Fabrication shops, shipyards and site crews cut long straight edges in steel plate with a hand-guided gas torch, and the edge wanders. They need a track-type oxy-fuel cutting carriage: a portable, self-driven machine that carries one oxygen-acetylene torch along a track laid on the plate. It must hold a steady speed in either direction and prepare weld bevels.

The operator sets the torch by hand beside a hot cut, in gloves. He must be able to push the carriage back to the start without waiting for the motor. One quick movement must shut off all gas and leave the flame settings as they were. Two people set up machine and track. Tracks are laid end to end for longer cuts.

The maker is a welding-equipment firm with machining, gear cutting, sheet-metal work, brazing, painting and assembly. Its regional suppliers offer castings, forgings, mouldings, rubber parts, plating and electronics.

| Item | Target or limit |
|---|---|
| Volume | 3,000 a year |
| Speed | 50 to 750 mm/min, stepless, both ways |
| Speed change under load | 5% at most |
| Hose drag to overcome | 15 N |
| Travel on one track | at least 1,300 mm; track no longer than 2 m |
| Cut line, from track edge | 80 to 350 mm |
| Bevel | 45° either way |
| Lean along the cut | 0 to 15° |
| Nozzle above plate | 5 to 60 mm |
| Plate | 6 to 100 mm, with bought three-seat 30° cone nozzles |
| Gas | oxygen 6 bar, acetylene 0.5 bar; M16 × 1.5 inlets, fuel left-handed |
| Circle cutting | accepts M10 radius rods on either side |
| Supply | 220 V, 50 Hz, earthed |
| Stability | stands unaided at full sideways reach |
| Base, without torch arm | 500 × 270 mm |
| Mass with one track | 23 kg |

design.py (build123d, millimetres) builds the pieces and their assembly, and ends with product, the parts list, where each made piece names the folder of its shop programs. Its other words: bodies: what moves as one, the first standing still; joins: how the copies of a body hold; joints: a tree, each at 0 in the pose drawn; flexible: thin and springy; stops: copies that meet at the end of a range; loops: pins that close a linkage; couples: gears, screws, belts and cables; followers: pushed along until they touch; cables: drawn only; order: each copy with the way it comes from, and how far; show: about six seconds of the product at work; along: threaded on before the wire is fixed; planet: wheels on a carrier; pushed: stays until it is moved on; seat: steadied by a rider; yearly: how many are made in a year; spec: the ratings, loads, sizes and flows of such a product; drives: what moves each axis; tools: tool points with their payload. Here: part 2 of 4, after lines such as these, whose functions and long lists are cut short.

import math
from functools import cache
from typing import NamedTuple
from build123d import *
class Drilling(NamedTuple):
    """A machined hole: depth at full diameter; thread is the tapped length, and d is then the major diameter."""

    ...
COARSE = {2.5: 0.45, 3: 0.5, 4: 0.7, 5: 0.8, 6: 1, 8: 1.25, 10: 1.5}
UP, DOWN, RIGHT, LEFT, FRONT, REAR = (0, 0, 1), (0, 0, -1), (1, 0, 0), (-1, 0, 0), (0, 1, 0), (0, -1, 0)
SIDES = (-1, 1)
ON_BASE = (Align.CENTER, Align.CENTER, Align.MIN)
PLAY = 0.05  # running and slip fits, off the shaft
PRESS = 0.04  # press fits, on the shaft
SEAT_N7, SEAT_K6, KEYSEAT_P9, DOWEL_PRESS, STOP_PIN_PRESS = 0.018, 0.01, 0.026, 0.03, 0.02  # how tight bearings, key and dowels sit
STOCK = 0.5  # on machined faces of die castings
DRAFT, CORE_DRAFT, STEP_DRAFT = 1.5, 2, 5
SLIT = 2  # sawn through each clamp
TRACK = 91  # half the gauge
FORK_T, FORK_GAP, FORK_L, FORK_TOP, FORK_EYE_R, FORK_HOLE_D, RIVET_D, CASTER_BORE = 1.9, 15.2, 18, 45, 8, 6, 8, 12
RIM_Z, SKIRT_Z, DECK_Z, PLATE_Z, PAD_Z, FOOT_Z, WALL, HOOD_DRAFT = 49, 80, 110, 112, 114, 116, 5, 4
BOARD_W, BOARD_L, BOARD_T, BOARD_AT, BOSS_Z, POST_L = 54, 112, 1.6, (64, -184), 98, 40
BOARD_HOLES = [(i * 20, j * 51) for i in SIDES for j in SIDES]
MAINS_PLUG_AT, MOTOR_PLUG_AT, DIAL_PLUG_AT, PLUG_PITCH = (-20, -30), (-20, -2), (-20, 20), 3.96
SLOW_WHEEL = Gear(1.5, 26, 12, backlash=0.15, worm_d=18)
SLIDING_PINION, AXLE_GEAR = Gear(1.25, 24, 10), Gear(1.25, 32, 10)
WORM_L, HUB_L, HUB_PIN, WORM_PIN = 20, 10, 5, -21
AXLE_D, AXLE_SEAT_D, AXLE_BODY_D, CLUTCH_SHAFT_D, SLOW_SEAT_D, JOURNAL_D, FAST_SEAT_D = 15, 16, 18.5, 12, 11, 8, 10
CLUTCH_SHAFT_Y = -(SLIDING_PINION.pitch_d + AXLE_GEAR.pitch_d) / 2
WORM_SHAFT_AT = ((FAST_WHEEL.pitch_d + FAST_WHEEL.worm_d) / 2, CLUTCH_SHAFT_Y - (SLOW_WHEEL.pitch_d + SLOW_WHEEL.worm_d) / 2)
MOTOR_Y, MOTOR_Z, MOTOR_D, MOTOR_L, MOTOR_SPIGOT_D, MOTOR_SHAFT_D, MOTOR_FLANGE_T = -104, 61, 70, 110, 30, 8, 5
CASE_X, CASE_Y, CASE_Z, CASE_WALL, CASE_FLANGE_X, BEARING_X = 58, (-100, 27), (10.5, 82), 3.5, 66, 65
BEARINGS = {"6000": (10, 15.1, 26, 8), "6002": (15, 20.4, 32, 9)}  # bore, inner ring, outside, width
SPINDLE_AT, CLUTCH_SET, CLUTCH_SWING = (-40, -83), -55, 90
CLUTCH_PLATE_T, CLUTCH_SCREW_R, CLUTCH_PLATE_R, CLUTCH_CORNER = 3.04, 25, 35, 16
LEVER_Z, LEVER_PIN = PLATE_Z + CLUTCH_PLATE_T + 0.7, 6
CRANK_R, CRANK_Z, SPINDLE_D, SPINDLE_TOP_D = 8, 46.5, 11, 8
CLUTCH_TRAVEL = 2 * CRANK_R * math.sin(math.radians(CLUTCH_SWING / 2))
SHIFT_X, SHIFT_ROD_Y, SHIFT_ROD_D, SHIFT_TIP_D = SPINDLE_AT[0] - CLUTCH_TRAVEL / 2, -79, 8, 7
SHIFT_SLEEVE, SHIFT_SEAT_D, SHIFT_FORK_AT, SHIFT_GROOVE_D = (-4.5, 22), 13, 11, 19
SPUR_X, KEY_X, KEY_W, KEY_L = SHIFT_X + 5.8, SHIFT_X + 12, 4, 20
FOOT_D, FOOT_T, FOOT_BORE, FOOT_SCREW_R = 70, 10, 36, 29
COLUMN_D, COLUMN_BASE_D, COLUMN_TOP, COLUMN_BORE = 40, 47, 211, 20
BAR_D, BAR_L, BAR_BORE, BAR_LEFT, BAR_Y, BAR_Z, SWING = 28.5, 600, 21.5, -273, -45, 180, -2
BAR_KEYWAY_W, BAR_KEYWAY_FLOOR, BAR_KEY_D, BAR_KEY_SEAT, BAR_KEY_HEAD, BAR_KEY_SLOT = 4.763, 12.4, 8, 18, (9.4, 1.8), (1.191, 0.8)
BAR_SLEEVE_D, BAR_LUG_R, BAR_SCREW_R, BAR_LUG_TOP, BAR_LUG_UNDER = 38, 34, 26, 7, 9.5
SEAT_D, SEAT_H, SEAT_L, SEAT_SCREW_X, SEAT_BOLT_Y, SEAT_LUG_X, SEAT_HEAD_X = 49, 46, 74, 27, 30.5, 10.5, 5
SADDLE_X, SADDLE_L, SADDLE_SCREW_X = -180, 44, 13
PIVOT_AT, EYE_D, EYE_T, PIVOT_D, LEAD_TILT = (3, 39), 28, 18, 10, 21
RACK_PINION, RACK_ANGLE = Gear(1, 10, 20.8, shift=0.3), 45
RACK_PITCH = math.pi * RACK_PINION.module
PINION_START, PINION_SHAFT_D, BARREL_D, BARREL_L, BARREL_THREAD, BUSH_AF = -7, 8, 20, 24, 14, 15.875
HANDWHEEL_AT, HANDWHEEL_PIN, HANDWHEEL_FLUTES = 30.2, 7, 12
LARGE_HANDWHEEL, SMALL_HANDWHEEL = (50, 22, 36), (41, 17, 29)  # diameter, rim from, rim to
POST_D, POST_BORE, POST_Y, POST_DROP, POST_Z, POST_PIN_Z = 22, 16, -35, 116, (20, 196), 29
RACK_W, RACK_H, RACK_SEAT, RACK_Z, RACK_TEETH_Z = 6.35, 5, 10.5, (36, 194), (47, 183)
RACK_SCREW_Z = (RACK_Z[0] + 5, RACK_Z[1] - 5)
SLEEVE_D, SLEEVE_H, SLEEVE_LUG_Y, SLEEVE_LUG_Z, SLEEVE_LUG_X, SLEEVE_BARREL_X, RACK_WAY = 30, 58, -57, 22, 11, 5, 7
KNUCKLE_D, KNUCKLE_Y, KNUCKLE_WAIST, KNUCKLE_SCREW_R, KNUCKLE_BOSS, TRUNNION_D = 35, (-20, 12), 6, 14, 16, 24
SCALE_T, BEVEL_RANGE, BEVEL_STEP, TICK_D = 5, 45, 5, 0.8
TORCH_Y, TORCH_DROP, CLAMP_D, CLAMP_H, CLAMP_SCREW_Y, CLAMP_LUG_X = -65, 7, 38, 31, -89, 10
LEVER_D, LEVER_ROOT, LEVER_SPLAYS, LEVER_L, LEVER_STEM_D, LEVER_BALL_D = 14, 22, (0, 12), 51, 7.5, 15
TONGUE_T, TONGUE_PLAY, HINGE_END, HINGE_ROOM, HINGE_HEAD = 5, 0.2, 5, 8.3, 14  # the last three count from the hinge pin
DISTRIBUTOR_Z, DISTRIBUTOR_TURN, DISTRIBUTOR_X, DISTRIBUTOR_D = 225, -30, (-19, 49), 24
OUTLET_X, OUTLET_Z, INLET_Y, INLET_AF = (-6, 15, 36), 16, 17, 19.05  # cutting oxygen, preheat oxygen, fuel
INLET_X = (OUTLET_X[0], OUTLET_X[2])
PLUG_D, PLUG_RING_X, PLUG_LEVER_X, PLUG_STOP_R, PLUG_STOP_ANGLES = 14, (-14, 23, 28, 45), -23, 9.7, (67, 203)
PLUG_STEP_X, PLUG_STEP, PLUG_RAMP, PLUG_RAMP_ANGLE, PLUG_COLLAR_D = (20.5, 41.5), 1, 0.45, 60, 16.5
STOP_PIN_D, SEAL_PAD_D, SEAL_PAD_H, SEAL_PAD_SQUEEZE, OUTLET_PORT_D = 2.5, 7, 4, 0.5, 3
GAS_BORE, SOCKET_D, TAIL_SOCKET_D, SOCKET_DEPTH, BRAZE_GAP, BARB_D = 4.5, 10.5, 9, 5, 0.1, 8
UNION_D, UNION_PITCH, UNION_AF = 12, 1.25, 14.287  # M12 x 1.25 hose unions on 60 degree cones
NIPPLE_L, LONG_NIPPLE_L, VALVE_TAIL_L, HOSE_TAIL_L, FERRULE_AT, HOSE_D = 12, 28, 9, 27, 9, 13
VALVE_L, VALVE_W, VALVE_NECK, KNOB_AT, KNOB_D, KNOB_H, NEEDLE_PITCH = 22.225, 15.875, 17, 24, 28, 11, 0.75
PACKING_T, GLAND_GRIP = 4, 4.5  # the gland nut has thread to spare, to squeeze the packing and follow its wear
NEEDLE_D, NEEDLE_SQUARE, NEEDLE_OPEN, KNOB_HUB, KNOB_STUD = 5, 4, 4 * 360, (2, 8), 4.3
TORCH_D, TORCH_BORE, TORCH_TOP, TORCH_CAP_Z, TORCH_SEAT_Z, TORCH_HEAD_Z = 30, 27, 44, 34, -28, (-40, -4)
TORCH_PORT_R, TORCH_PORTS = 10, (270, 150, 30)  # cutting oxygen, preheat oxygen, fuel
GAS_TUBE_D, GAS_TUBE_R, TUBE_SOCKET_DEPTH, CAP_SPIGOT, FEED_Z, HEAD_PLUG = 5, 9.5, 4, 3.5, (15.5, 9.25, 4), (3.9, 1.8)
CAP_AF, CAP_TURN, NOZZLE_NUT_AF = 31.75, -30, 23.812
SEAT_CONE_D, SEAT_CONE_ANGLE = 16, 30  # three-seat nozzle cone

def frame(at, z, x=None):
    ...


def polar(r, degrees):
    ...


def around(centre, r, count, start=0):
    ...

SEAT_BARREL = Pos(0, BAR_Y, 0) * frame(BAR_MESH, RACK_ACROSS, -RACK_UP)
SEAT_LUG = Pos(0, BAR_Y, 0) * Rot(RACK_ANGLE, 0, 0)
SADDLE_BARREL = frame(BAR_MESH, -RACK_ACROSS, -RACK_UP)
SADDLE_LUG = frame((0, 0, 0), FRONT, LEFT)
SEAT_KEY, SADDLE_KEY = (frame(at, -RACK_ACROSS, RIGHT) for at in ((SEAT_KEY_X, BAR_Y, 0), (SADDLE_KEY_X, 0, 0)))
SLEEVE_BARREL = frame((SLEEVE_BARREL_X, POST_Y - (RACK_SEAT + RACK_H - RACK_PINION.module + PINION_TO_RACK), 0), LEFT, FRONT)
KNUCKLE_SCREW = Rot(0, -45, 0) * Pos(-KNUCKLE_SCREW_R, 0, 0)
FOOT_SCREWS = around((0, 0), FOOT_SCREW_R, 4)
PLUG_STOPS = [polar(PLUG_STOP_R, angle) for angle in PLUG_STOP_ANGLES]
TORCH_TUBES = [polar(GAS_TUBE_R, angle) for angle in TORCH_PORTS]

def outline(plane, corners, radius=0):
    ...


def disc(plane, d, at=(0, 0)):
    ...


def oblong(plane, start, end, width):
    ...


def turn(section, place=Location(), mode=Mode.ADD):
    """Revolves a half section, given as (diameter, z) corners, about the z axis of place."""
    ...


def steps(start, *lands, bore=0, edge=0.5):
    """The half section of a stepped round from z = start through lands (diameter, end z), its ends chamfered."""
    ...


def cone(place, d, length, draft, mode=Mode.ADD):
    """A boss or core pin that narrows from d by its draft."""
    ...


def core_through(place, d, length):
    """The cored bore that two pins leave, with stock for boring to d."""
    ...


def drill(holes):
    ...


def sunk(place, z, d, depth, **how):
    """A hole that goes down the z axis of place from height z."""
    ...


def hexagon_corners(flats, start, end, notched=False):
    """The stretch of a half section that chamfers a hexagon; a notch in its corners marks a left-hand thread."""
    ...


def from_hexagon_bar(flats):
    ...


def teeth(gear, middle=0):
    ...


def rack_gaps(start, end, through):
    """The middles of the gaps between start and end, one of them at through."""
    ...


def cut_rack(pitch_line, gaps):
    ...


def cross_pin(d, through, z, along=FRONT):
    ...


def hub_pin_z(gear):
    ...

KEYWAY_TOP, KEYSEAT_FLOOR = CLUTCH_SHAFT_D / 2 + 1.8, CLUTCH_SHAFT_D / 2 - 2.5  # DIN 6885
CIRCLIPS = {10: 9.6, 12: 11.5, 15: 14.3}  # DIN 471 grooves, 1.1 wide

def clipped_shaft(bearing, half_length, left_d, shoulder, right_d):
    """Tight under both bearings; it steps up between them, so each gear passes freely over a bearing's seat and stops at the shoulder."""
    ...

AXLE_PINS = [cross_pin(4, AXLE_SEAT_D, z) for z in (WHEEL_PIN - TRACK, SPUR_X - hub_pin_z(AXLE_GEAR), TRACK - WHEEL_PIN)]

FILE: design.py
def make_axle():
    with BuildPart() as axle:
        turn(clipped_shaft("6002", TRACK - 0.5, AXLE_SEAT_D, SPUR_X + AXLE_GEAR.width / 2, AXLE_BODY_D))
        drill(AXLE_PINS)
    return axle.part


CLUTCH_SHAFT_PIN = cross_pin(4, CLUTCH_SHAFT_D, WORM_SHAFT_AT[0] + hub_pin_z(SLOW_WHEEL), LEFT)


def make_clutch_shaft():
    run = (KEY_L - KEY_W) / 2
    with BuildPart() as shaft:
        turn(clipped_shaft("6000", BEARING_X + 4, CLUTCH_SHAFT_D, WORM_SHAFT_AT[0] - SLOW_WHEEL.width / 2, SLOW_SEAT_D))
        extrude(oblong(Plane.YZ.offset(KEYSEAT_FLOOR), (0, KEY_X - run), (0, KEY_X + run), KEY_W - KEYSEAT_P9), KEY_W, RIGHT, mode=Mode.SUBTRACT)
        drill([CLUTCH_SHAFT_PIN])
    return shaft.part


STOP_CLIP_X = (SHIFT_X + SHIFT_SLEEVE[0] - 0.7, SHIFT_X + SHIFT_SLEEVE[1] + CLUTCH_TRAVEL)


def make_shift_rod():
    d, (left, right) = SHIFT_ROD_D - PLAY, STOP_CLIP_X
    with BuildPart() as rod:  # tight in both walls
        turn(steps(-CASE_X, (SHIFT_ROD_D + PRESS, 5 - CASE_X), (d, left - 0.05), (6, left + 0.75), (d, right - 0.05), (6, right + 0.75), (d, CASE_X - 6), (SHIFT_TIP_D + PRESS, CASE_X)))
    return rod.part


def make_shift_sleeve():
    with BuildPart() as sleeve:
        turn(steps(SHIFT_SLEEVE[0], (20, -2.05), (10.5, 2.05), (20, SHIFT_FORK_AT), (SHIFT_SEAT_D - PLAY, SHIFT_SLEEVE[1]), bore=SHIFT_ROD_D))
    return sleeve.part


def make_shift_fork():
    reach, jaw = CLUTCH_SHAFT_Y - SHIFT_ROD_Y, SHIFT_GROOVE_D + 0.4
    with BuildPart() as fork:
        with BuildSketch() as sketch:
            Polygon((-10, -9.5), (16, -9.5), (reach - 10, -14), (reach + 5, -14), (reach + 5, 14), (reach - 10, 14), (16, 9.5), (-10, 9.5), align=None)
            fillet(sketch.vertices(), 2)
            Circle(SHIFT_SEAT_D / 2 + PLAY, mode=Mode.SUBTRACT)
            SlotCenterPoint((reach + 10, 0), (reach, 0), jaw, mode=Mode.SUBTRACT)
        extrude(amount=CLUTCH_PLATE_T)
    return fork.part


SPINDLE_HOLES = [
    Drilling((*polar(CRANK_R, 90 + CLUTCH_SWING / 2 - CLUTCH_SET), CRANK_Z), UP, 4 - DOWEL_PRESS, 6, reamed=True),
    cross_pin(3, SPINDLE_TOP_D, LEVER_Z + LEVER_PIN),
]


def make_clutch_spindle():
    with BuildPart() as spindle:
        turn(steps(CRANK_Z, (23.5, CRANK_Z + 5), (SPINDLE_D - PLAY, PLATE_Z), (SPINDLE_TOP_D - PLAY, LEVER_Z + 16)))
        drill(SPINDLE_HOLES)
    return spindle.part


def make_clutch_plate():
    with BuildPart() as plate:
        with BuildSketch() as sketch:
            corners = [Vector(CLUTCH_PLATE_R, s * CLUTCH_CORNER / 2).rotate(Axis.Z, angle) for angle in (30, 150, 270) for s in SIDES]
            Polygon(*[(v.X, v.Y) for v in corners], align=None)
            fillet(sketch.vertices(), 3)
            Circle(SPINDLE_TOP_D / 2 + 0.2, mode=Mode.SUBTRACT)
            with PolarLocations(CLUTCH_SCREW_R, 3, 30):
                Circle(2.25, mode=Mode.SUBTRACT)
        extrude(amount=CLUTCH_PLATE_T)
    return plate.part


@cache
def cast_clutch_lever():
    with BuildPart() as lever:
        turn([(0, 0), (17.5, 0), (13, 26), (10, 27.5), (0, 28)])
        extrude(outline(Plane.XZ, [(-12, 10), (49, 10), (49, 27), (-12, 27)], 2.5), 2.75, both=True, taper=STEP_DRAFT)
        cone(Location(), SPINDLE_TOP_D - 0.8, 19, 2.3, Mode.SUBTRACT)
    return lever.part


CLUTCH_LEVER_HOLES = [Drilling((0, 0, 0), UP, SPINDLE_TOP_D, 19, reamed=True), cross_pin(3, 17, LEVER_PIN)]


def make_clutch_lever():
    with BuildPart() as lever:
        add(cast_clutch_lever())
        drill(CLUTCH_LEVER_HOLES)
    return lever.part


# Column, cross bar and torch holder

FOOT_HOLES = [Drilling((x, y, FOOT_T), DOWN, 5.5, FOOT_T + 1) for x, y in FOOT_SCREWS]


def make_column_foot():
    with BuildPart() as foot:
        turn(steps(0, (FOOT_D, FOOT_T), bore=FOOT_BORE, edge=0.8))
        drill(FOOT_HOLES)
    return foot.part


COLUMN_L, COLUMN_SHOULDER = COLUMN_TOP - FOOT_Z, BAR_Z - SEAT_H / 2 - FOOT_Z
COLUMN_SCREWS = [Rot(0, 0, angle) * frame((COLUMN_D / 2, 0, COLUMN_L - 4.5), RIGHT) for angle in (0, 180)]
COLUMN_SOCKET = Drilling((0, 0, COLUMN_L), DOWN, COLUMN_BORE, COLUMN_L, lead_in=1)
COLUMN_HOLES = [sunk(place, 0, 4, 13.5, thread=12) for place in COLUMN_SCREWS]


def make_column():
    with BuildPart() as column:  # the seat swings on its shoulder
        turn(steps(0.3, (FOOT_BORE + 2 * PRESS, FOOT_T), (COLUMN_BASE_D, COLUMN_SHOULDER), (COLUMN_D - PLAY, COLUMN_L), edge=1))
        drill([COLUMN_SOCKET, *COLUMN_HOLES])
    return column.part


def barrel(place, crown=0):
    """The housing of a rack pinion."""
    turn([(0, -11.3), (BARREL_D - 5, -10.6), (BARREL_D, -8), (BARREL_D, BARREL_L + STOCK), (0, BARREL_L + STOCK + crown)], place)


def screw_cores(place, top, under, d):
    """Two short pins that core a clamp screw's hole."""
    for z, along in ((top, DOWN), (-under, UP)):
        cone(place * frame((0, 0, z), along), d, abs(z) - 1, 3, Mode.SUBTRACT)


def barrel_core(place):
    cone(place * frame((0, 0, BARREL_L + STOCK), DOWN), BARREL_THREAD - 1.6, 30, 4.5, Mode.SUBTRACT)


def barrel_holes(place):
    return [sunk(place, BARREL_L + 1.5, BARREL_D + 1, 1.5, flat=True), sunk(place, BARREL_L, BARREL_THREAD, BARREL_L - PINION_START + 1, thread=12, fine=1, flat=True)]


def bar_sleeve(place, length):
    """The slit sleeve round the cross bar: its lug points to -y of place, and the wing screws stand on the lug's +z side."""
    plane = Plane(place * Plane.YZ.location)
    top = BAR_LUG_TOP + 1.2
    extrude(disc(plane, BAR_SLEEVE_D), length / 2, both=True, taper=DRAFT)
    extrude(outline(plane, [(-BAR_LUG_R, -BAR_LUG_UNDER), (-10, -BAR_LUG_UNDER), (-10, top), (-BAR_LUG_R, top)], 2.5), length / 2, both=True, taper=DRAFT)


def clamp_holes(place, d, top, under, spot_d):
    """Spot face, clearance hole and thread for a screw across a slit at z = 0 of place."""
    return [sunk(place, top + 1.5, spot_d, 1.5, flat=True), sunk(place, top, d + 0.1 * d, top, flat=True), sunk(place, 0, d, under + 4, thread=under + 2.2)]


def key_holes(place):
    return [sunk(place, BAR_KEY_SEAT + 1, BAR_KEY_D + 2, 1, flat=True), sunk(place, BAR_KEY_SEAT, BAR_KEY_D, 6, reamed=True)]


SEAT_SCREWS = [SEAT_LUG * Pos(s * SEAT_SCREW_X, -BAR_SCREW_R, 0) for s in SIDES]
SEAT_HOLES = [
    Drilling((0, 0, SEAT_H / 2), DOWN, COLUMN_D, SEAT_H + 1, reamed=True, flat=True, lead_in=0.5),
    Drilling((-SEAT_L / 2, BAR_Y, 0), RIGHT, BAR_D, SEAT_L + 1, reamed=True, flat=True, lead_in=0.5),
    Drilling((-SEAT_LUG_X, SEAT_BOLT_Y, 0), RIGHT, 8.5, SEAT_LUG_X + SEAT_HEAD_X + 1),
    *barrel_holes(SEAT_BARREL),
    *key_holes(SEAT_KEY),
    *[hole for place in SEAT_SCREWS for hole in clamp_holes(place, 6, BAR_LUG_TOP, BAR_LUG_UNDER, 14)],
]


@cache
def forge_cross_seat():
    end = SEAT_H / 2 + STOCK
    with BuildPart() as seat:
        turn([(0, -end - 2), (SEAT_D, -end), (SEAT_D, end), (0, end + 2)])
        bar_sleeve(SEAT_LUG, SEAT_L)
        extrude(outline(Plane.YZ, [(BAR_Y + 4, -15), (-12, -15), (-12, 15), (BAR_Y + 4, 15)], 2), 16, both=True, taper=STEP_DRAFT)
        barrel(SEAT_BARREL, 0.9)
        extrude(oblong(Plane.YZ, (16, 0), (SEAT_BOLT_Y, 0), 21), SEAT_LUG_X, both=True, taper=CORE_DRAFT)
        with BuildSketch(Plane.YZ.offset(SEAT_LUG_X)):  # traps the bolt's head
            with Locations((SEAT_BOLT_Y, 0)):
                RegularPolygon(7, 6, major_radius=False, rotation=30)
        extrude(amount=SEAT_LUG_X - SEAT_HEAD_X, dir=LEFT, taper=4.2, mode=Mode.SUBTRACT)
    return seat.part


def slit(place, length, reach):
    """Saws a clamp open along x of place, from its axis toward -y."""
    with Locations(place):
        Box(length + 2, reach + 2, SLIT, align=(Align.CENTER, Align.MAX, Align.CENTER), mode=Mode.SUBTRACT)


def make_cross_seat():
    with BuildPart() as seat:
        add(forge_cross_seat())
        with Locations(*[(0, 0, s * (SEAT_H / 2 + 2)) for s in SIDES]):
            Cylinder(SEAT_D / 2 + 0.5, 4, mode=Mode.SUBTRACT)
        drill(SEAT_HOLES)
        slit(SEAT_LUG, SEAT_L, BAR_LUG_R)
        slit(frame((0, 0, 0), RIGHT, UP), SEAT_H, SEAT_BOLT_Y + 12)
    return seat.part


BAR_GAPS = rack_gaps(BAR_LEFT - RACK_PITCH / 2, BAR_LEFT + BAR_L + RACK_PITCH / 2, 0)


def make_cross_bar():
    with BuildPart() as bar:  # rack and keyway run out at both ends, so the bar winds into the seat and the saddle onto the bar
        turn(steps(BAR_LEFT, (BAR_D - PLAY, BAR_LEFT + BAR_L), bore=BAR_BORE))
        with Locations((0, -BAR_KEYWAY_FLOOR, BAR_LEFT)):
            Box(BAR_KEYWAY_W, BAR_D, BAR_L, align=(Align.CENTER, Align.MAX, Align.MIN), mode=Mode.SUBTRACT)
        cut_rack(BAR_D / 2 - RACK_PINION.module, BAR_GAPS)
    return bar.part


def cut_tongue(thickness, root, end):
    """Two flats, from z = root to past the piece's end, that leave a tongue along x."""
    with BuildSketch(Plane.XY.offset(root)) as flats:
        Rectangle(40, 40)
        Rectangle(40, thickness, mode=Mode.SUBTRACT)
    extrude(flats.sketch, 40, (0, 0, end), mode=Mode.SUBTRACT)


BAR_KEY_T, BAR_KEY_ROOT, BAR_KEY_TOP = BAR_KEYWAY_W - PLAY, BAR_D / 2, BAR_KEY_SEAT + BAR_KEY_HEAD[1]


def make_bar_key():
    tip, pilot, shank, head = BAR_KEYWAY_FLOOR + 0.2, BAR_KEY_D - 0.4, BAR_KEY_D + PRESS, BAR_KEY_HEAD[0]
    with BuildPart() as key:  # its tongue keeps the bar from rolling, and its slot lines it up in the press
        turn([(0, tip), (pilot, tip), (pilot, BAR_KEY_ROOT), (shank, BAR_KEY_ROOT + 0.4), (shank, BAR_KEY_SEAT), (head, BAR_KEY_SEAT), (head, BAR_KEY_TOP), (0, BAR_KEY_TOP)])
        cut_tongue(BAR_KEY_T, BAR_KEY_ROOT, -1)
        with Locations((0, 0, BAR_KEY_TOP)):
            Box(2 * head, BAR_KEY_SLOT[0], 2 * BAR_KEY_SLOT[1], mode=Mode.SUBTRACT)
    return key.part


def pivot_eye(at, toward, side):
    """One cheek of the lead tilt, with its arm, on one side of x = 0; only its rim bears on the other cheek."""
    extrude(disc(Plane.YZ, EYE_D, at), EYE_T, (side, 0, 0), taper=DRAFT)
    extrude(oblong(Plane.YZ, at, toward, EYE_D - 4), EYE_T / 2, (side, 0, 0), taper=CORE_DRAFT)
    cone(frame((0, *at), (side, 0, 0)), EYE_D - 8, EYE_T - 6, 3, Mode.SUBTRACT)


SADDLE_SCREW = SADDLE_LUG * Pos(SADDLE_SCREW_X, -BAR_SCREW_R, 0)
SADDLE_HOLES = [
    Drilling((SADDLE_L / 2, 0, 0), LEFT, BAR_D, SADDLE_L + 1, reamed=True, flat=True, lead_in=0.5),
    Drilling((EYE_T, *PIVOT_AT), LEFT, PIVOT_D, 8, reamed=True),
    *barrel_holes(SADDLE_BARREL),
    *key_holes(SADDLE_KEY),
    *clamp_holes(SADDLE_SCREW, 6, BAR_LUG_TOP, BAR_LUG_UNDER, 14),
]


@cache
def cast_saddle():
    with BuildPart() as saddle:
        bar_sleeve(SADDLE_LUG, SADDLE_L)
        barrel(SADDLE_BARREL)
        pivot_eye(PIVOT_AT, (0, 0), 1)
        core_through(frame((0, 0, 0), RIGHT), BAR_D, SADDLE_L)
        barrel_core(SADDLE_BARREL)
        for s in SIDES:
            extrude(oblong(Plane.YZ.offset(s * SADDLE_L / 2), (0, -19.5), (0, 5.5 - BAR_LUG_R), 5.4), SADDLE_L / 2 - 3.5, (-s, 0, 0), taper=2.2, mode=Mode.SUBTRACT)
    return saddle.part


def make_saddle():
    with BuildPart() as saddle:
        add(cast_saddle())
        drill(SADDLE_HOLES)
        slit(SADDLE_LUG, SADDLE_L, BAR_LUG_R)
    return saddle.part


SLEEVE_SCREWS = [frame((0, SLEEVE_LUG_Y, s * SLEEVE_LUG_Z), RIGHT, FRONT) for s in SIDES]
SLEEVE_HOLES = [
    Drilling((0, POST_Y, -SLEEVE_H / 2), UP, POST_D, SLEEVE_H + 1, reamed=True, lead_in=0.5),
    Drilling((-EYE_T, 0, 0), RIGHT, PIVOT_D, 8, reamed=True, lead_in=0.3),
    *barrel_holes(SLEEVE_BARREL),
    *[sunk(place, SLEEVE_LUG_X, 5.5, SLEEVE_LUG_X) for place in SLEEVE_SCREWS],
    *[sunk(place, 0, 5, SLEEVE_LUG_X + 3.5, thread=SLEEVE_LUG_X + 2) for place in SLEEVE_SCREWS],
]
RACK_WAY_R, LUG_GAP_Z, SLEEVE_LUG_W = RACK_SEAT + RACK_H + 0.7, 12, 10.5


@cache
def cast_post_sleeve():
    with BuildPart() as sleeve:
        with Locations((0, POST_Y, 0)):
            Cylinder(SLEEVE_D / 2, SLEEVE_H)
        pivot_eye((0, 0), (POST_Y + 8, 0), -1)
        turn([(0, -11), (BARREL_D - 4, -11), (BARREL_D - 0.2, -9), (BARREL_D + 0.6, SLEEVE_BARREL_X), (BARREL_D - 0.4, BARREL_L + STOCK), (0, BARREL_L + STOCK)], SLEEVE_BARREL)
        for s in SIDES:
            extrude(oblong(Plane.YZ, (POST_Y - 8, s * SLEEVE_LUG_Z), (SLEEVE_LUG_Y, s * SLEEVE_LUG_Z), SLEEVE_LUG_W), SLEEVE_LUG_X, both=True, taper=CORE_DRAFT)
        core_through(Pos(0, POST_Y, 0), POST_D, SLEEVE_H)
        for s in SIDES:
            extrude(oblong(Plane.XY.offset(s * SLEEVE_H / 2), (0, POST_Y), (0, POST_Y - 11.5), 5.6), SLEEVE_H / 2 - 10, (0, 0, -s), taper=CORE_DRAFT, mode=Mode.SUBTRACT)
        barrel_core(SLEEVE_BARREL)
        for place in SLEEVE_SCREWS:
            screw_cores(place, SLEEVE_LUG_X, SLEEVE_LUG_X, 3.8)
    return sleeve.part


def make_post_sleeve():
    with BuildPart() as sleeve:
        add(cast_post_sleeve())
        drill(SLEEVE_HOLES)
        with Locations((0, POST_Y, 0)):
            Box(RACK_W + 0.2, RACK_WAY_R, SLEEVE_H, align=(Align.CENTER, Align.MAX, Align.CENTER), mode=Mode.SUBTRACT)
        for s in SIDES:
            extrude(oblong(Plane.XZ.offset(-POST_Y), (0, s * (LUG_GAP_Z + RACK_WAY / 2)), (0, s * SLEEVE_H), RACK_WAY), 40, REAR, mode=Mode.SUBTRACT)
    return sleeve.part


def make_pivot_bolt():
    with BuildPart() as bolt:
        turn(steps(-3, (25, 0), (PIVOT_D + PRESS, 6), (PIVOT_D - PLAY, 2 * EYE_T - 1), edge=0.8))
        turn(steps(0, (6.2, 2 * EYE_T + 1), (8, 2 * EYE_T + 10), edge=0.8))
    return bolt.part


POST_SOCKET = Drilling((0, 0, POST_Z[0]), UP, POST_BORE, 18.5, reamed=True, flat=True)
POST_HOLES = [cross_pin(4, POST_D, POST_PIN_Z), *[Drilling((RACK_SEAT, 0, z), LEFT, 2.5, 4.5, 3.5) for z in RACK_SCREW_Z]]


def make_post():
    with BuildPart() as post:
        turn(steps(POST_Z[0], (POST_D - PLAY, POST_Z[1]), bore=POST_BORE - 0.2, edge=0.4))
        split(bisect_by=Plane.YZ.offset(RACK_SEAT), keep=Keep.BOTTOM)
        drill([POST_SOCKET, *POST_HOLES])
    return post.part


POST_GAPS = rack_gaps(*RACK_TEETH_Z, POST_DROP)
RACK_HOLES = [Drilling((RACK_SEAT + RACK_H, 0, z), LEFT, 2.7, RACK_H + 1, lead_in=1) for z in RACK_SCREW_Z]


def make_post_rack():
    with BuildPart() as rack:
        with Locations((RACK_SEAT + RACK_H / 2, 0, RACK_Z[0])):
            Box(RACK_H, RACK_W, RACK_Z[1] - RACK_Z[0], align=ON_BASE)
        cut_rack(RACK_SEAT + RACK_H - RACK_PINION.module, POST_GAPS)
        drill(RACK_HOLES)
    return rack.part


SPIGOT_D, SPIGOT_TOP, KNUCKLE_SLIT = POST_BORE - PLAY, POST_Z[0] + 18, Rot(0, -45, 0) * Rot(0, 0, -90)
KNUCKLE_HOLES = [
    Drilling((0, KNUCKLE_Y[0], 0), FRONT, TRUNNION_D, KNUCKLE_Y[1] - KNUCKLE_Y[0] + 1, reamed=True, lead_in=0.5),
    *clamp_holes(KNUCKLE_SCREW, 6, KNUCKLE_BOSS, KNUCKLE_BOSS, 15),
    cross_pin(4, POST_BORE, POST_PIN_Z, RIGHT),
]


@cache
def cast_knuckle():
    with BuildPart() as knuckle:
        for y in KNUCKLE_Y:
            cone(frame((0, 0, 0), (0, y, 0)), KNUCKLE_D + 1, abs(y), DRAFT)
        turn([(0, 8), (POST_D, 8), (POST_D, POST_Z[0] + 0.3), (POST_BORE + 0.9, POST_Z[0] + 0.7), (POST_BORE + 0.9, SPIGOT_TOP - 2), (POST_BORE - 2, SPIGOT_TOP - 0.6), (0, SPIGOT_TOP)])
        turn(steps(-KNUCKLE_BOSS, (14, KNUCKLE_BOSS + STOCK), edge=0), KNUCKLE_SCREW)
        extrude(outline(Plane.XZ, [(-2.5, 16), (2.5, 16), (1, 20), (-1, 20)]), -KNUCKLE_Y[0], REAR, taper=1.2)  # index of the bevel scale
        turn([(0, KNUCKLE_Y[0]), (TRUNNION_D - STOCK, KNUCKLE_Y[0]), (TRUNNION_D - 2.3, KNUCKLE_WAIST), (TRUNNION_D - 1, KNUCKLE_Y[1]), (0, KNUCKLE_Y[1])], frame((0, 0, 0), FRONT), Mode.SUBTRACT)
        extrude(oblong(Plane.XZ.offset(-KNUCKLE_Y[0]), (-2.5, 11.5), (2.5, 11.5), 8), KNUCKLE_WAIST - KNUCKLE_Y[0], FRONT, taper=CORE_DRAFT, mode=Mode.SUBTRACT)
        screw_cores(KNUCKLE_SCREW, KNUCKLE_BOSS + STOCK, KNUCKLE_BOSS, 4.6)
        for s in SIDES:
            extrude(oblong(Plane.XZ.offset(s * 10), (0, POST_Z[0] + 5.5), (0, SPIGOT_TOP - 7.5), 8.5), 7, (0, s, 0), taper=4, mode=Mode.SUBTRACT)
    return knuckle.part


def make_knuckle():
    with BuildPart() as knuckle:
        add(cast_knuckle())
        turn([(SPIGOT_D, POST_Z[0]), (30, POST_Z[0]), (30, SPIGOT_TOP), (SPIGOT_D, SPIGOT_TOP)], mode=Mode.SUBTRACT)
        drill(KNUCKLE_HOLES)
        slit(KNUCKLE_SLIT, -2 * KNUCKLE_Y[0], KNUCKLE_D)
    return knuckle.part


SHOULDER_Y = KNUCKLE_Y[0] - SCALE_T
CLAMP_SLIT, CLAMP_SCREW = (frame((0, y, 0), LEFT, UP) for y in (TORCH_Y, CLAMP_SCREW_Y))
CLAMP_HOLES = [
    Drilling((0, TORCH_Y, CLAMP_H / 2), DOWN, TORCH_D, CLAMP_H + 1, reamed=True, flat=True, lead_in=0.5),
    sunk(CLAMP_SCREW, CLAMP_LUG_X, 6.6, CLAMP_LUG_X, flat=True),
    sunk(CLAMP_SCREW, 0, 6, CLAMP_LUG_X + 4, thread=CLAMP_LUG_X + 2.2),
]
TRUNNION = steps(SHOULDER_Y, (TRUNNION_D + 0.07, KNUCKLE_Y[0] - 0.2), (TRUNNION_D - PLAY, KNUCKLE_Y[1] - 0.5), edge=0)[:-2] + [(TRUNNION_D - PLAY - 1, KNUCKLE_Y[1])]
BEVEL_GROOVE_R, BEVEL_GROOVE_W = KNUCKLE_SCREW_R - 3.05, 5


def bevel_groove_floor():
    """The knuckle's screw lies in this groove, keeps the trunnion in, and ends the bevel on its two flats."""
    with BuildLine() as floor:
        arc = CenterArc((0, 0), BEVEL_GROOVE_R, 225 - BEVEL_RANGE, 2 * BEVEL_RANGE)
        Line(arc @ 0 - (arc % 0) * 7, arc @ 0)
        Line(arc @ 1, arc @ 1 + (arc % 1) * 7)
    return floor.wire()


@cache
def cast_torch_clamp():
    shoulder, end = SHOULDER_Y + STOCK, KNUCKLE_Y[1] + STOCK
    with BuildPart() as clamp:
        with Locations((0, TORCH_Y, 0)):
            Cylinder(CLAMP_D / 2, CLAMP_H)
        turn([(0, TORCH_Y), (30, TORCH_Y), (30, shoulder - 0.2), (TRUNNION_D + 1, shoulder + 0.2), (TRUNNION_D + 1, end), (0, end)], frame((0, 0, 0), FRONT))
        extrude(oblong(Plane.YZ, (TORCH_Y - 10, 0), (CLAMP_SCREW_Y, 0), 15), CLAMP_LUG_X, both=True, taper=CORE_DRAFT)
        core_through(Pos(0, TORCH_Y, 0), TORCH_D, CLAMP_H)
        screw_cores(CLAMP_SCREW, CLAMP_LUG_X, CLAMP_LUG_X, 4.6)
        cone(frame((0, end, 0), REAR), 17, 58, 1.3, Mode.SUBTRACT)
    return clamp.part


def make_torch_clamp():
    end = KNUCKLE_Y[1]
    with BuildPart() as clamp:
        add(cast_torch_clamp())
        floor = bevel_groove_floor()
        with BuildSketch(Plane.XZ):
            with BuildLine():
                add(floor)
                Polyline(floor @ 0, (floor @ 0) * 2, polar(2 * TRUNNION_D, 225), (floor @ 1) * 2, floor @ 1)
            make_face()
        extrude(amount=BEVEL_GROOVE_W / 2, both=True, mode=Mode.SUBTRACT)
        turn([*TRUNNION, (0, end), (0, end + 2), (40, end + 2), (40, SHOULDER_Y)], frame((0, 0, 0), FRONT), Mode.SUBTRACT)
        drill(CLAMP_HOLES)
        slit(CLAMP_SLIT, CLAMP_H, CLAMP_D)
    return clamp.part


SCALE_TICKS = [Drilling((*polar(KNUCKLE_D / 2, angle), SCALE_T), DOWN, TICK_D, 1.8 if angle % 15 else 3, flat=True) for angle in range(-BEVEL_RANGE, BEVEL_RANGE + 1, BEVEL_STEP)]


def make_scale_ring():
    with BuildPart() as ring:
        turn(steps(0, (KNUCKLE_D, SCALE_T), bore=TRUNNION_D, edge=0.3))
        drill(SCALE_TICKS)
    return ring.part


PINION_END = PINION_START + RACK_PINION.width
PINION_SHAFT = (PINION_SHAFT_D - PLAY, HANDWHEEL_AT + 15)
PINION_PIN = cross_pin(3, PINION_SHAFT_D, HANDWHEEL_AT + HANDWHEEL_PIN)


def make_rack_pinion():
    with BuildPart() as pinion:
        teeth(RACK_PINION, (PINION_START + PINION_END) / 2)
        turn(steps(0, PINION_SHAFT))
        drill([PINION_PIN])
    return pinion.part


def make_pinion_bush():
    start, top = PINION_END + 0.2, HANDWHEEL_AT - 0.2
    with BuildPart() as bush:
        thread = [(BARREL_THREAD - 1, start), (BARREL_THREAD, start + 0.5), (BARREL_THREAD, BARREL_L - 2), (12.6, BARREL_L - 2), (12.6, BARREL_L)]
        turn([(PINION_SHAFT_D, start), *thread, *hexagon_corners(BUSH_AF, BARREL_L, top), (PINION_SHAFT_D, top)])
        from_hexagon_bar(BUSH_AF)
    return bush.part


HANDWHEEL_HOLES = [Drilling((0, 0, 0), UP, PINION_SHAFT_D, 17, reamed=True), cross_pin(3, 15, HANDWHEEL_PIN)]


@cache
def cast_handwheel(d, rim, top):
    with BuildPart() as wheel:
        turn([(0, rim), (d, rim), (d - 0.6, top - 2), (d - 4, top - 0.4), (0, top)])
        for x, y in around((0, 0), d / 2 + 6, HANDWHEEL_FLUTES, 180 / HANDWHEEL_FLUTES):
            cone(Pos(x, y, rim), 14, top - rim, -CORE_DRAFT, Mode.SUBTRACT)
        turn([(0, rim), (d - 7, rim), (d - 8.2, top - 5), (d - 11, top - 3.5), (0, top - 3.5)], mode=Mode.SUBTRACT)
        turn([(0, 0), (14.4, 0), (16, top - 5), (19, top - 3.4), (0, top - 3.4)])
        cone(Location(), PINION_SHAFT_D - 0.6, top - 5, 1.8, Mode.SUBTRACT)
    return wheel.part


def handwheel(sizes):
    with BuildPart() as wheel:
        add(cast_handwheel(*sizes))
        drill(HANDWHEEL_HOLES)
    return wheel.part


def make_large_handwheel():
    return handwheel(LARGE_HANDWHEEL)


def make_small_handwheel():
    return handwheel(SMALL_HANDWHEEL)


LEVER_THREAD = Drilling((0, 0, 0), UP, 8, 12.4, 10.4, flat=True)
HUB_HINGE_PIN, HANDLE_HINGE_PIN = (cross_pin(3, LEVER_D, z) for z in (LEVER_ROOT, 0))
LEVER_HANDLE = steps(-HINGE_END, (LEVER_D, HINGE_HEAD), (LEVER_STEM_D, LEVER_L), edge=1)


def make_lever_hub():
    with BuildPart() as hub:
        turn(steps(0, (LEVER_D, LEVER_ROOT + HINGE_END), edge=1))
        cut_tongue(TONGUE_T, LEVER_ROOT - HINGE_ROOM, +1)
        drill([LEVER_THREAD, HUB_HINGE_PIN])
    return hub.part


def make_lever_handle():
    with BuildPart() as handle:  # folded straight, it spins the hub past the bar and the column
        turn(LEVER_HANDLE)
        with Locations((0, 0, LEVER_L)):
            Sphere(LEVER_BALL_D / 2)
        Box(2 * LEVER_D, TONGUE_T + TONGUE_PLAY, 2 * HINGE_ROOM, mode=Mode.SUBTRACT)
        drill([HANDLE_HINGE_PIN])
    return handle.part


# Gas distributor


def plug_bore(x):
    """The quick valve's bore steps down past each gas, so no O-ring is pushed over a port."""
    return PLUG_D - PLUG_STEP * sum(x > step for step in PLUG_STEP_X)


DISTRIBUTOR_SPIGOT_D, PLUG_RAMP_X = COLUMN_BORE - 0.3, (DISTRIBUTOR_X[0], *PLUG_STEP_X)
SPIGOT_Z = (COLUMN_TOP - DISTRIBUTOR_Z - 12, COLUMN_TOP - DISTRIBUTOR_Z)
DISTRIBUTOR_HOLES = [
    *[Drilling((x + s * 2, 0, 0), (-s, 0, 0), DISTRIBUTOR_D + 1, 2, flat=True) for s, x in zip(SIDES, DISTRIBUTOR_X)],
    *[Drilling((x, INLET_Y + 2, 0), REAR, 21, 2, flat=True) for x in INLET_X],
    *[Drilling((x, INLET_Y, 0), REAR, 12, 4, flat=True) for x in INLET_X],
    *[Drilling((x, INLET_Y - 4, 0), REAR, GAS_BORE, 9) for x in INLET_X],
    *[Drilling((x, 0, OUTLET_Z), DOWN, SOCKET_D, SOCKET_DEPTH, flat=True) for x in OUTLET_X],
    *[Drilling((x, 0, OUTLET_Z - SOCKET_DEPTH), DOWN, OUTLET_PORT_D, 6) for x in OUTLET_X],
    *[Drilling((DISTRIBUTOR_X[0], 0, 0), RIGHT, plug_bore(x), x - DISTRIBUTOR_X[0], reamed=True) for x in (*PLUG_STEP_X, DISTRIBUTOR_X[1] + 1)],
    *[Drilling((DISTRIBUTOR_X[0], y, z), RIGHT, STOP_PIN_D - STOP_PIN_PRESS, 8, reamed=True) for y, z in PLUG_STOPS],
]
LAND_VENT = Drilling((sum(PLUG_RING_X[1:3]) / 2, -DISTRIBUTOR_D / 2, 0), FRONT, 1, 6.5)  # between oxygen and fuel

@cache
def forge_distributor():
    left, right = DISTRIBUTOR_X
    with BuildPart() as body:
        turn([(0, left - 1.8), (DISTRIBUTOR_D, left - 0.8), (DISTRIBUTOR_D, right + 0.8), (0, right + 1.8)], frame((0, 0, 0), RIGHT))
        for x in INLET_X:
            turn([(0, 0), (20, 0), (20, INLET_Y + 0.8), (0, INLET_Y + 1.7)], frame((x, 0, 0), FRONT))
        extrude(oblong(Plane.XY, (OUTLET_X[0], 0), (OUTLET_X[2], 0), 18), OUTLET_Z + 1, UP, taper=STEP_DRAFT)
        turn([(0, 0), (30, 0), (27.4, SPIGOT_Z[1] - 1), (COLUMN_BORE + 3.4, SPIGOT_Z[1] - 1), (COLUMN_BORE + 1.6, SPIGOT_Z[0]), (0, SPIGOT_Z[0])])
    return body.part


def make_distributor():
    with BuildPart() as body:
        add(forge_distributor())
        split(bisect_by=Plane.XY.offset(OUTLET_Z), keep=Keep.BOTTOM)
        turn(steps(SPIGOT_Z[0], (40, SPIGOT_Z[1]), bore=DISTRIBUTOR_SPIGOT_D, edge=0), mode=Mode.SUBTRACT)
        drill([*DISTRIBUTOR_HOLES, LAND_VENT])
        for x in PLUG_RAMP_X:
            cone(frame((x, 0, 0), RIGHT), plug_bore(x + 1) + 2 * PLUG_RAMP, 2, PLUG_RAMP_ANGLE / 2, Mode.SUBTRACT)
    return body.part


PLUG_CHANNEL = (4.763, PLUG_D / 2 - 4)  # width and floor of the channel to both oxygen outlets
PLUG_HOLES = [
    *[Drilling((PLUG_D / 2, 0, z), LEFT, GAS_BORE, PLUG_D / 2 + 0.5) for z in INLET_X],
    *[Drilling((0, PLUG_D / 2, z), REAR, GAS_BORE - 0.5, PLUG_D / 2 + 1) for z in INLET_X],
    Drilling((-PLUG_COLLAR_D / 2, 0, PLUG_LEVER_X), RIGHT, 5, 12.5, reamed=True),
]
PLUG_POCKETS = [Drilling((-plug_bore(z) / 2, 0, z), RIGHT, SEAL_PAD_D + 1.5, SEAL_PAD_H - SEAL_PAD_SQUEEZE, flat=True) for z in OUTLET_X]


def make_quick_valve_plug():
    left, right = DISTRIBUTOR_X
    lands = [(plug_bore(x) - PLAY, x) for x in (*[x - 1 for x in PLUG_RING_X], *[x - 0.7 for x in PLUG_STEP_X], right + 0.1, right + 4)]
    grooves = [*[(plug_bore(x) - 2.4, x + 1) for x in PLUG_RING_X], (CIRCLIPS[plug_bore(right)], right + 1.2)]
    with BuildPart() as plug:  # a quarter turn brings a rubber pad under each outlet
        turn(steps(left - 9, (PLUG_COLLAR_D, left), *sorted(lands + grooves, key=lambda land: land[1])))
        extrude(oblong(Plane.ZX.offset(PLUG_CHANNEL[1]), (OUTLET_X[0], 0), (OUTLET_X[1], 0), PLUG_CHANNEL[0]), 5, FRONT, mode=Mode.SUBTRACT)
        drill(PLUG_HOLES + PLUG_POCKETS)
    return plug.part


def make_seal_pad():
    foot = PLUG_D / 2 - SEAL_PAD_H
    with BuildPart() as pad:  # crowned to the bore; the gas presses it onto its outlet
        cone(Pos(0, 0, foot), SEAL_PAD_D, SEAL_PAD_H + 1, 0.5)
        for x, y in around((0, 0), SEAL_PAD_D / 2, 6):  # ribs that grip the pocket
            cone(Pos(x, y, foot), 1.8, 2, 0.5)
        Cylinder(PLUG_D / 2, PLUG_D, rotation=(0, 90, 0), mode=Mode.INTERSECT)
    return pad.part


VALVE_LEVER_D, VALVE_BALL_D = PLUG_HOLES[-1].d + STOP_PIN_PRESS, 9
VALVE_LEVER_STEM = [(4, -3), (VALVE_LEVER_D, -2.2), (VALVE_LEVER_D, 13), (5.5, 27)]


def make_quick_valve_lever():
    start, length = VALVE_LEVER_STEM[0][1], VALVE_LEVER_STEM[-1][1]
    with BuildPart() as lever:
        turn([(0, start), *VALVE_LEVER_STEM, (0, length)])
        with Locations((0, 0, length)):
            Sphere(VALVE_BALL_D / 2)
    return lever.part


def inlet(notched):
    with BuildPart() as nipple:  # M16 x 1.5 hose connection
        turn([(6, -4), (11, -4), (12 - PLAY, -3.5), (12 - PLAY, 0), *hexagon_corners(INLET_AF, 0, 6, notched), (13.8, 6), (13.8, 8.5), (16, 8.5), (16, 19), (14, 20), (11, 20), (6, 17.5)])
        from_hexagon_bar(INLET_AF)
    return nipple.part


def make_oxygen_inlet():
    return inlet(False)


def make_fuel_inlet():
    return inlet(True)


def nipple(length):
    neck = length - 9
    with BuildPart() as part:
        outside = steps(-SOCKET_DEPTH, (SOCKET_D - BRAZE_GAP, neck), (UNION_D, length), edge=0.6)[:-2]
        turn([*outside, (9, length), (GAS_BORE, length - 3.9), (GAS_BORE, -SOCKET_DEPTH)])
    return part.part


def make_nipple():
    return nipple(NIPPLE_L)


def make_long_nipple():
    return nipple(LONG_NIPPLE_L)


TAIL_NECK_D = TAIL_SOCKET_D - BRAZE_GAP
TAIL_NOSE = [(GAS_BORE, -2.6), (6, -2.6), (10.6, 1.38), (10.6, 4), (TAIL_NECK_D, 4)]  # z = 0 is the nipple's end


def make_valve_tail():
    end = VALVE_TAIL_L + SOCKET_DEPTH
    with BuildPart() as tail:
        turn([*TAIL_NOSE, (TAIL_NECK_D, end - 0.2), (TAIL_NECK_D - 0.4, end), (GAS_BORE, end)])
    return tail.part


def make_hose_tail():
    serrations = [corner for z in (13, 17, 21) for corner in ((BARB_D, z), (7, z), (7, z + 2), (BARB_D, z + 2))]
    with BuildPart() as tail:
        turn([*TAIL_NOSE, (TAIL_NECK_D, FERRULE_AT), (BARB_D, FERRULE_AT), *serrations, (BARB_D, HOSE_TAIL_L - 2), (6.5, HOSE_TAIL_L), (GAS_BORE, HOSE_TAIL_L)])
    return tail.part


UNION_THREAD = Drilling((0, 0, -7), UP, UNION_D, 11, 9, fine=UNION_PITCH, flat=True)
GLAND_THREAD = Drilling((0, 0, VALVE_NECK - GLAND_GRIP), UP, UNION_D, GLAND_GRIP + PACKING_T, 6.8, fine=1, flat=True)


def cap_nut(inside, hole_d, notched=False):
    start, end = inside.at[2], inside.at[2] + inside.depth + 2
    with BuildPart() as part:
        turn([(hole_d, start), *hexagon_corners(UNION_AF, start, end, notched), (hole_d, end)])
        from_hexagon_bar(UNION_AF)
        drill([inside])
    return part.part


def make_union_nut():
    return cap_nut(UNION_THREAD, TAIL_NECK_D + 0.2)


def make_fuel_union_nut():
    return cap_nut(UNION_THREAD, TAIL_NECK_D + 0.2, notched=True)


def make_gland_nut():
    return cap_nut(GLAND_THREAD, NEEDLE_D + 0.2)


NEEDLE_BORES = [Drilling((0, 0, VALVE_NECK), DOWN, 6, VALVE_NECK - 0.5, 11, fine=NEEDLE_PITCH, flat=True), Drilling((0, 0, VALVE_NECK), DOWN, 3, VALVE_NECK + 4.5)]
VALVE_PORTS = [
    *[Drilling((s * VALVE_L / 2, 0, 0), (-s, 0, 0), d, SOCKET_DEPTH, flat=True) for s, d in zip(SIDES, (TAIL_SOCKET_D, SOCKET_D))],
    *[Drilling((s * (VALVE_L / 2 - SOCKET_DEPTH), 0, 0), (-s, 0, 0), d, 1.2, flat=True) for s, d in zip(SIDES, (7.5, 8.8))],
    *[Drilling((s * (VALVE_L / 2 - SOCKET_DEPTH - 1.2), 0, z), (-s, 0, 0), 2.8, depth) for s, z, depth in zip(SIDES, (-2.2, 2.9), (4.5, 3.2))],
]


def make_valve_body():
    with BuildPart() as body:  # gas enters under the needle's seat and leaves 1 mm above it
        Box(VALVE_L, VALVE_W, 16)
        turn(steps(7, (10.6, 10), (UNION_D, VALVE_NECK)))
        drill(NEEDLE_BORES + VALVE_PORTS)
    return body.part


def make_valve_needle():
    seat, hub = 0.5, KNOB_AT + KNOB_HUB[1]
    with BuildPart() as needle:
        stem = steps(seat + 1.2, (4.4, 7.5), (6, 13.5), (NEEDLE_D - PLAY, hub - 0.4), (3, hub + 0.7), (4, hub + KNOB_STUD), edge=0)[:-3]
        turn([(0, seat - 1.3), (1.5, seat - 1.3), *stem, (4, hub + KNOB_STUD - 0.5), (3, hub + KNOB_STUD), (0, hub + KNOB_STUD)])
        with BuildSketch(Plane.XY.offset(KNOB_AT + KNOB_HUB[0])):  # the square that the knob drives
            Circle(NEEDLE_D)
            Rectangle(NEEDLE_SQUARE, NEEDLE_SQUARE, mode=Mode.SUBTRACT)
        extrude(amount=KNOB_HUB[1] - KNOB_HUB[0], mode=Mode.SUBTRACT)
    return needle.part


def make_valve_knob():
    low, high = KNOB_HUB
    with BuildPart() as knob:
        turn([(0, low), (9, low), (9.3, high - 2), (15, high - 2), (16, KNOB_H - 2), (KNOB_D - 6.6, KNOB_H - 2), (KNOB_D - 6, 0), (KNOB_D, 0), (KNOB_D - 0.6, KNOB_H - 1.5), (KNOB_D - 3.5, KNOB_H), (13, KNOB_H), (12, high), (0, high)])
        for x, y in around((0, 0), KNOB_D / 2 + 4, 8, 22.5):
            cone(Pos(x, y, 0), 10, KNOB_H, -DRAFT, Mode.SUBTRACT)
        with BuildSketch():
            Circle(NEEDLE_D / 2 + PLAY)
            Rectangle(NEEDLE_SQUARE + 2 * PLAY, NEEDLE_SQUARE + 2 * PLAY, mode=Mode.INTERSECT)
        extrude(amount=KNOB_H, mode=Mode.SUBTRACT)
    return knob.part


# Torch

CAP_HOLES = [  # toward the hexagon's corners
    hole for angle in TORCH_PORTS for hole in (
        Drilling((*polar(TORCH_PORT_R, angle - CAP_TURN), TORCH_TOP), DOWN, SOCKET_D, SOCKET_DEPTH, flat=True),
        Drilling((*polar(GAS_TUBE_R, angle - CAP_TURN), TORCH_TOP - SOCKET_DEPTH), DOWN, 3.5, 6),
        Drilling((*polar(GAS_TUBE_R, angle - CAP_TURN), TORCH_CAP_Z - CAP_SPIGOT), UP, GAS_TUBE_D + BRAZE_GAP, TUBE_SOCKET_DEPTH, flat=True))
]


def make_torch_cap():
    spigot, low = TORCH_BORE - BRAZE_GAP, TORCH_CAP_Z - CAP_SPIGOT
    with BuildPart() as cap:
        turn([(0, low), (spigot - 0.6, low), (spigot, low + 0.3), (spigot, TORCH_CAP_Z), *hexagon_corners(CAP_AF, TORCH_CAP_Z, TORCH_TOP), (0, TORCH_TOP)])
        from_hexagon_bar(CAP_AF)
        drill(CAP_HOLES)
    return cap.part


BARREL_VENT = Drilling((0, -TORCH_D / 2, TORCH_CAP_Z - 6.5), FRONT, 2, 3)  # above the clamp and in line with its slit


def make_torch_barrel():
    with BuildPart() as tube:  # it holds no gas, and slides on over the head once the gas ways are brazed and leak-tested
        turn(steps(TORCH_HEAD_Z[0], (TORCH_D - PLAY, TORCH_CAP_Z), bore=TORCH_BORE, edge=0))
        drill([BARREL_VENT])
    return tube.part


GAS_TUBE_Z, GAS_TUBE_BORE = (TORCH_HEAD_Z[1] - TUBE_SOCKET_DEPTH, TORCH_CAP_Z - CAP_SPIGOT + TUBE_SOCKET_DEPTH), 3.4


def make_gas_tube():
    with BuildPart() as tube:
        turn(steps(GAS_TUBE_Z[0], (GAS_TUBE_D, GAS_TUBE_Z[1]), bore=GAS_TUBE_BORE, edge=0))
    return tube.part


def seat_cone(z):
    """A corner on the nozzle's cone, z above its mouth."""
    return SEAT_CONE_D - 2 * z * math.tan(math.radians(SEAT_CONE_ANGLE / 2)), z


NOZZLE_THREAD = Drilling((0, 0, TORCH_HEAD_Z[0]), UP, 22, TORCH_SEAT_Z - TORCH_HEAD_Z[0], 9.5, fine=1.5, flat=True)
HEAD_D, HEAD_PLUG_DEPTH = TORCH_BORE - BRAZE_GAP, HEAD_PLUG[1] + 0.2
HEAD_SOCKETS = [Drilling((x, y, TORCH_HEAD_Z[1]), DOWN, GAS_TUBE_D + BRAZE_GAP, TUBE_SOCKET_DEPTH, flat=True) for x, y in TORCH_TUBES]
HEAD_RISERS = [Drilling((x, y, TORCH_HEAD_Z[1]), DOWN, 2.8, TORCH_HEAD_Z[1] - TORCH_SEAT_Z - z + 0.5) for (x, y), z in zip(TORCH_TUBES, FEED_Z)]
HEAD_MOUTHS = [frame((*polar(HEAD_D / 2, angle), TORCH_SEAT_Z + z), (*polar(1, angle), 0)) for angle, z in zip(TORCH_PORTS, FEED_Z)]
HEAD_FEEDS = [hole for place, d in zip(HEAD_MOUTHS, (2.6, 2.2, 2.2)) for hole in (sunk(place, 0, HEAD_PLUG[0] + BRAZE_GAP, HEAD_PLUG_DEPTH, flat=True), sunk(place, -HEAD_PLUG_DEPTH, d, 9))]
HEAD_SEAT = [seat_cone(0), seat_cone(14), (seat_cone(14)[0], 18)]


def make_torch_head():
    with BuildPart() as head:  # a brazed plug closes each of the three cross drillings
        turn(steps(TORCH_HEAD_Z[0], (HEAD_D, TORCH_HEAD_Z[1]), edge=0.3))
        turn([(0, 0), *HEAD_SEAT, (0, HEAD_SEAT[-1][1])], Pos(0, 0, TORCH_SEAT_Z), Mode.SUBTRACT)
        drill([NOZZLE_THREAD, *HEAD_SOCKETS, *HEAD_RISERS, *HEAD_FEEDS])
    return head.part


def make_head_plug():
    with BuildPart() as plug:
        Cylinder(HEAD_PLUG[0] / 2, HEAD_PLUG[1], align=ON_BASE)
        chamfer(plug.edges().sort_by(Axis.Z)[0], 0.2)
    return plug.part


def make_nozzle_nut():
    with BuildPart() as nut:
        turn([(15.5, -23), *hexagon_corners(NOZZLE_NUT_AF, -23, -15), (19.8, -15), (19.8, -12.5), (22, -12.5), (22, -5.5), (20, -4.5), (15.5, -4.5)])
        from_hexagon_bar(NOZZLE_NUT_AF)
    return nut.part


def header_pins(ways):
    """The middle pins are left out for creepage."""
    return [(k - (ways - 1) / 2) * PLUG_PITCH for k in {5: (0, 1, 3, 4), 4: (0, 3), 3: (0, 1, 2)}[ways]]


def make_speed_board():
    with BuildPart() as board:
        with BuildSketch():
            Rectangle(BOARD_W, BOARD_L)
            with Locations(*BOARD_HOLES):
                Circle(1.6, mode=Mode.SUBTRACT)
            with Locations(*[(x, y + pin) for (x, y), ways in ((MAINS_PLUG_AT, 5), (MOTOR_PLUG_AT, 4), (DIAL_PLUG_AT, 3)) for pin in header_pins(ways)]):
                Circle(0.85, mode=Mode.SUBTRACT)
        extrude(amount=BOARD_T)
    return board.part


# Bought pieces

PAN_HEADS = {3: (5.6, 2.4), 4: (8, 3.1), 5: (9.5, 3.7), 6: (12, 4.6)}
SPRING_WASHERS = {3: (6.2, 0.8), 4: (7.6, 0.9), 5: (9.2, 1.2), 6: (11.8, 1.6)}  # DIN 127 B
WINGS = {5: (26, 13, 6.5, 11, 8, 2.3), 6: (33, 17, 8, 13, 11, 3.3)}  # DIN 316: span, height, boss height, boss diameters, wing


@cache
def round_part(start, *lands, bore=0, edge=0):
    with BuildPart() as part:
        turn(steps(start, *lands, bore=bore, edge=edge))
    return part.part


def shank(d, length):
    return [(0, -length), (d - 1.2 * COARSE[d], -length), (d, 0.6 * COARSE[d] - length)]


def cross_recess(d, top):
    with Locations((0, 0, top)):
        for angle in (0, 90):
            Box(d, 0.22 * d, 0.8 * d, rotation=(0, 0, angle), mode=Mode.SUBTRACT)


@cache
def pan_screw(d, length):
    head, height = PAN_HEADS[d]
    with BuildPart() as screw:
        turn([*shank(d, length), (d, 0), (head, 0), (head, height), (0, height)])
        fillet(screw.edges().sort_by(Axis.Z)[-1], height * 0.55)
        cross_recess(d, height)
    return screw.part


def make_rack_screw():
    with BuildPart() as screw:
        turn([*shank(2.5, 8), (2.5, -1.1), (4.7, 0), (0, 0)])
        cross_recess(2.5, 0)
    return screw.part


def hexagon(flats, start, end, bore=0, mode=Mode.ADD):
    with BuildSketch(Plane.XY.offset(start)) as sketch:
        RegularPolygon(flats / 2, 6, major_radius=False)
        if bore:
            Circle(bore / 2, mode=Mode.SUBTRACT)
    extrude(sketch.sketch, end - start, mode=mode)


@cache
def hexagon_bolt(length):
    with BuildPart() as bolt:
        turn([*shank(8, length), (8, 0), *hexagon_corners(13, 0, 5.3), (0, 5.3)])
        from_hexagon_bar(13)
    return bolt.part


def make_set_screw():
    with BuildPart() as screw:
        turn([*shank(4, 10), (4, 0), (0, 0)])
        hexagon(2, -2.5, 0, mode=Mode.SUBTRACT)
    return screw.part


@cache
def nut(d, flats, height):
    with BuildPart() as part:
        hexagon(flats, 0, height, d)
    return part.part


def make_knob_nut():
    with BuildPart() as part:
        hexagon(7, 0, 3.2, 4)
        turn(steps(3.2, (6.6, 8), edge=0))
        fillet(part.edges().sort_by(Axis.Z)[-1], 3.2)
        Cylinder(2, 4.8, align=ON_BASE, mode=Mode.SUBTRACT)
    return part.part


@cache
def spring_washer(d):
    outside, thickness = SPRING_WASHERS[d]
    with BuildPart() as washer:
        turn(steps(0, (outside, thickness), bore=d + 0.1, edge=0))
        Box(outside, 0.1 * d, 2 * thickness, align=(Align.MIN, Align.CENTER, Align.CENTER), mode=Mode.SUBTRACT)
    return washer.part


def on_spring_washer(d):
    return Pos(0, 0, SPRING_WASHERS[d][1])


@cache
def wing_screw(d, length):
    span, height, boss, seat, top, wing = WINGS[d]
    lobe = 0.165 * span
    with BuildPart() as screw:
        turn([*shank(d, length), (d, 0), (seat, 0), (top, boss), (0, boss)])
        for s in SIDES:
            with BuildSketch(Plane.XZ):
                with Locations((s * (span / 2 - lobe), height - lobe)):
                    Circle(lobe)
                with Locations((s * top / 4, 0.55 * boss)):
                    Rectangle(top / 4, 0.7 * boss)
                make_hull()
            extrude(amount=wing / 2, both=True)
    return screw.part


@cache
def spring_pin(d, length):
    with BuildPart() as pin:
        turn(steps(-length / 2, (d, length / 2), edge=0.1 * d))
        Cylinder(0.3 * d, length, mode=Mode.SUBTRACT)
        Box(d, 0.1 * d, length, align=(Align.MIN, Align.CENTER, Align.CENTER), mode=Mode.SUBTRACT)
    return pin.part


@cache
def circlip(d):
    with BuildPart() as clip:
        with BuildSketch():
            with Locations((-0.4, 0)):
                Circle(d / 2 + 1.4)
            with Locations((d / 2 + 0.8, 0)):
                RectangleRounded(4.6, 7.5, 1.2)
            Circle(CIRCLIPS[d] / 2, mode=Mode.SUBTRACT)
            Rectangle(d, 1, align=(Align.MIN, Align.CENTER), mode=Mode.SUBTRACT)
            with Locations(*[(d / 2 + 1.4, s * 2.1) for s in SIDES]):
                Circle(0.85, mode=Mode.SUBTRACT)
        extrude(amount=1)
    return clip.part


def make_stop_clip():
    with BuildPart() as clip:
        with BuildSketch():
            Circle(6)
            Circle(3, mode=Mode.SUBTRACT)
            Rectangle(8, 5.3, align=(Align.MIN, Align.CENTER), mode=Mode.SUBTRACT)
        extrude(amount=0.7)
    return clip.part


def inner_ring(name):
    bore, ring, _, width = BEARINGS[name]
    return round_part(0, (ring, width), bore=bore, edge=0.3)


def outer_ring(name):
    _, ring, outside, width = BEARINGS[name]
    return round_part(0, (outside, width), bore=ring + 0.1, edge=0.3)


def make_feather_key():
    with BuildPart() as key:
        with BuildSketch():
            SlotOverall(KEY_L, KEY_W)
        extrude(amount=KEY_W)
    return key.part


def make_caster_rivet():
    grip = FORK_GAP + 2 * FORK_T
    with BuildPart() as rivet:
        with BuildSketch(Plane.XZ):
            with BuildLine():
                TangentArc((0, 4.8), (7, 0), tangent=(1, 0))
                Polyline((7, 0), (RIVET_D / 2, 0), (RIVET_D / 2, -grip), (7, -grip))
                TangentArc((0, -grip - 4.8), (7, -grip), tangent=(1, 0))
                Line((0, -grip - 4.8), (0, 4.8))
            make_face()
        revolve(axis=Axis.Z)
    return rivet.part


BRUSH_Z = 16 - MOTOR_L
MOTOR_PIN = cross_pin(3, MOTOR_SHAFT_D, WORM_SHAFT_AT[1] + WORM_PIN - MOTOR_Y)
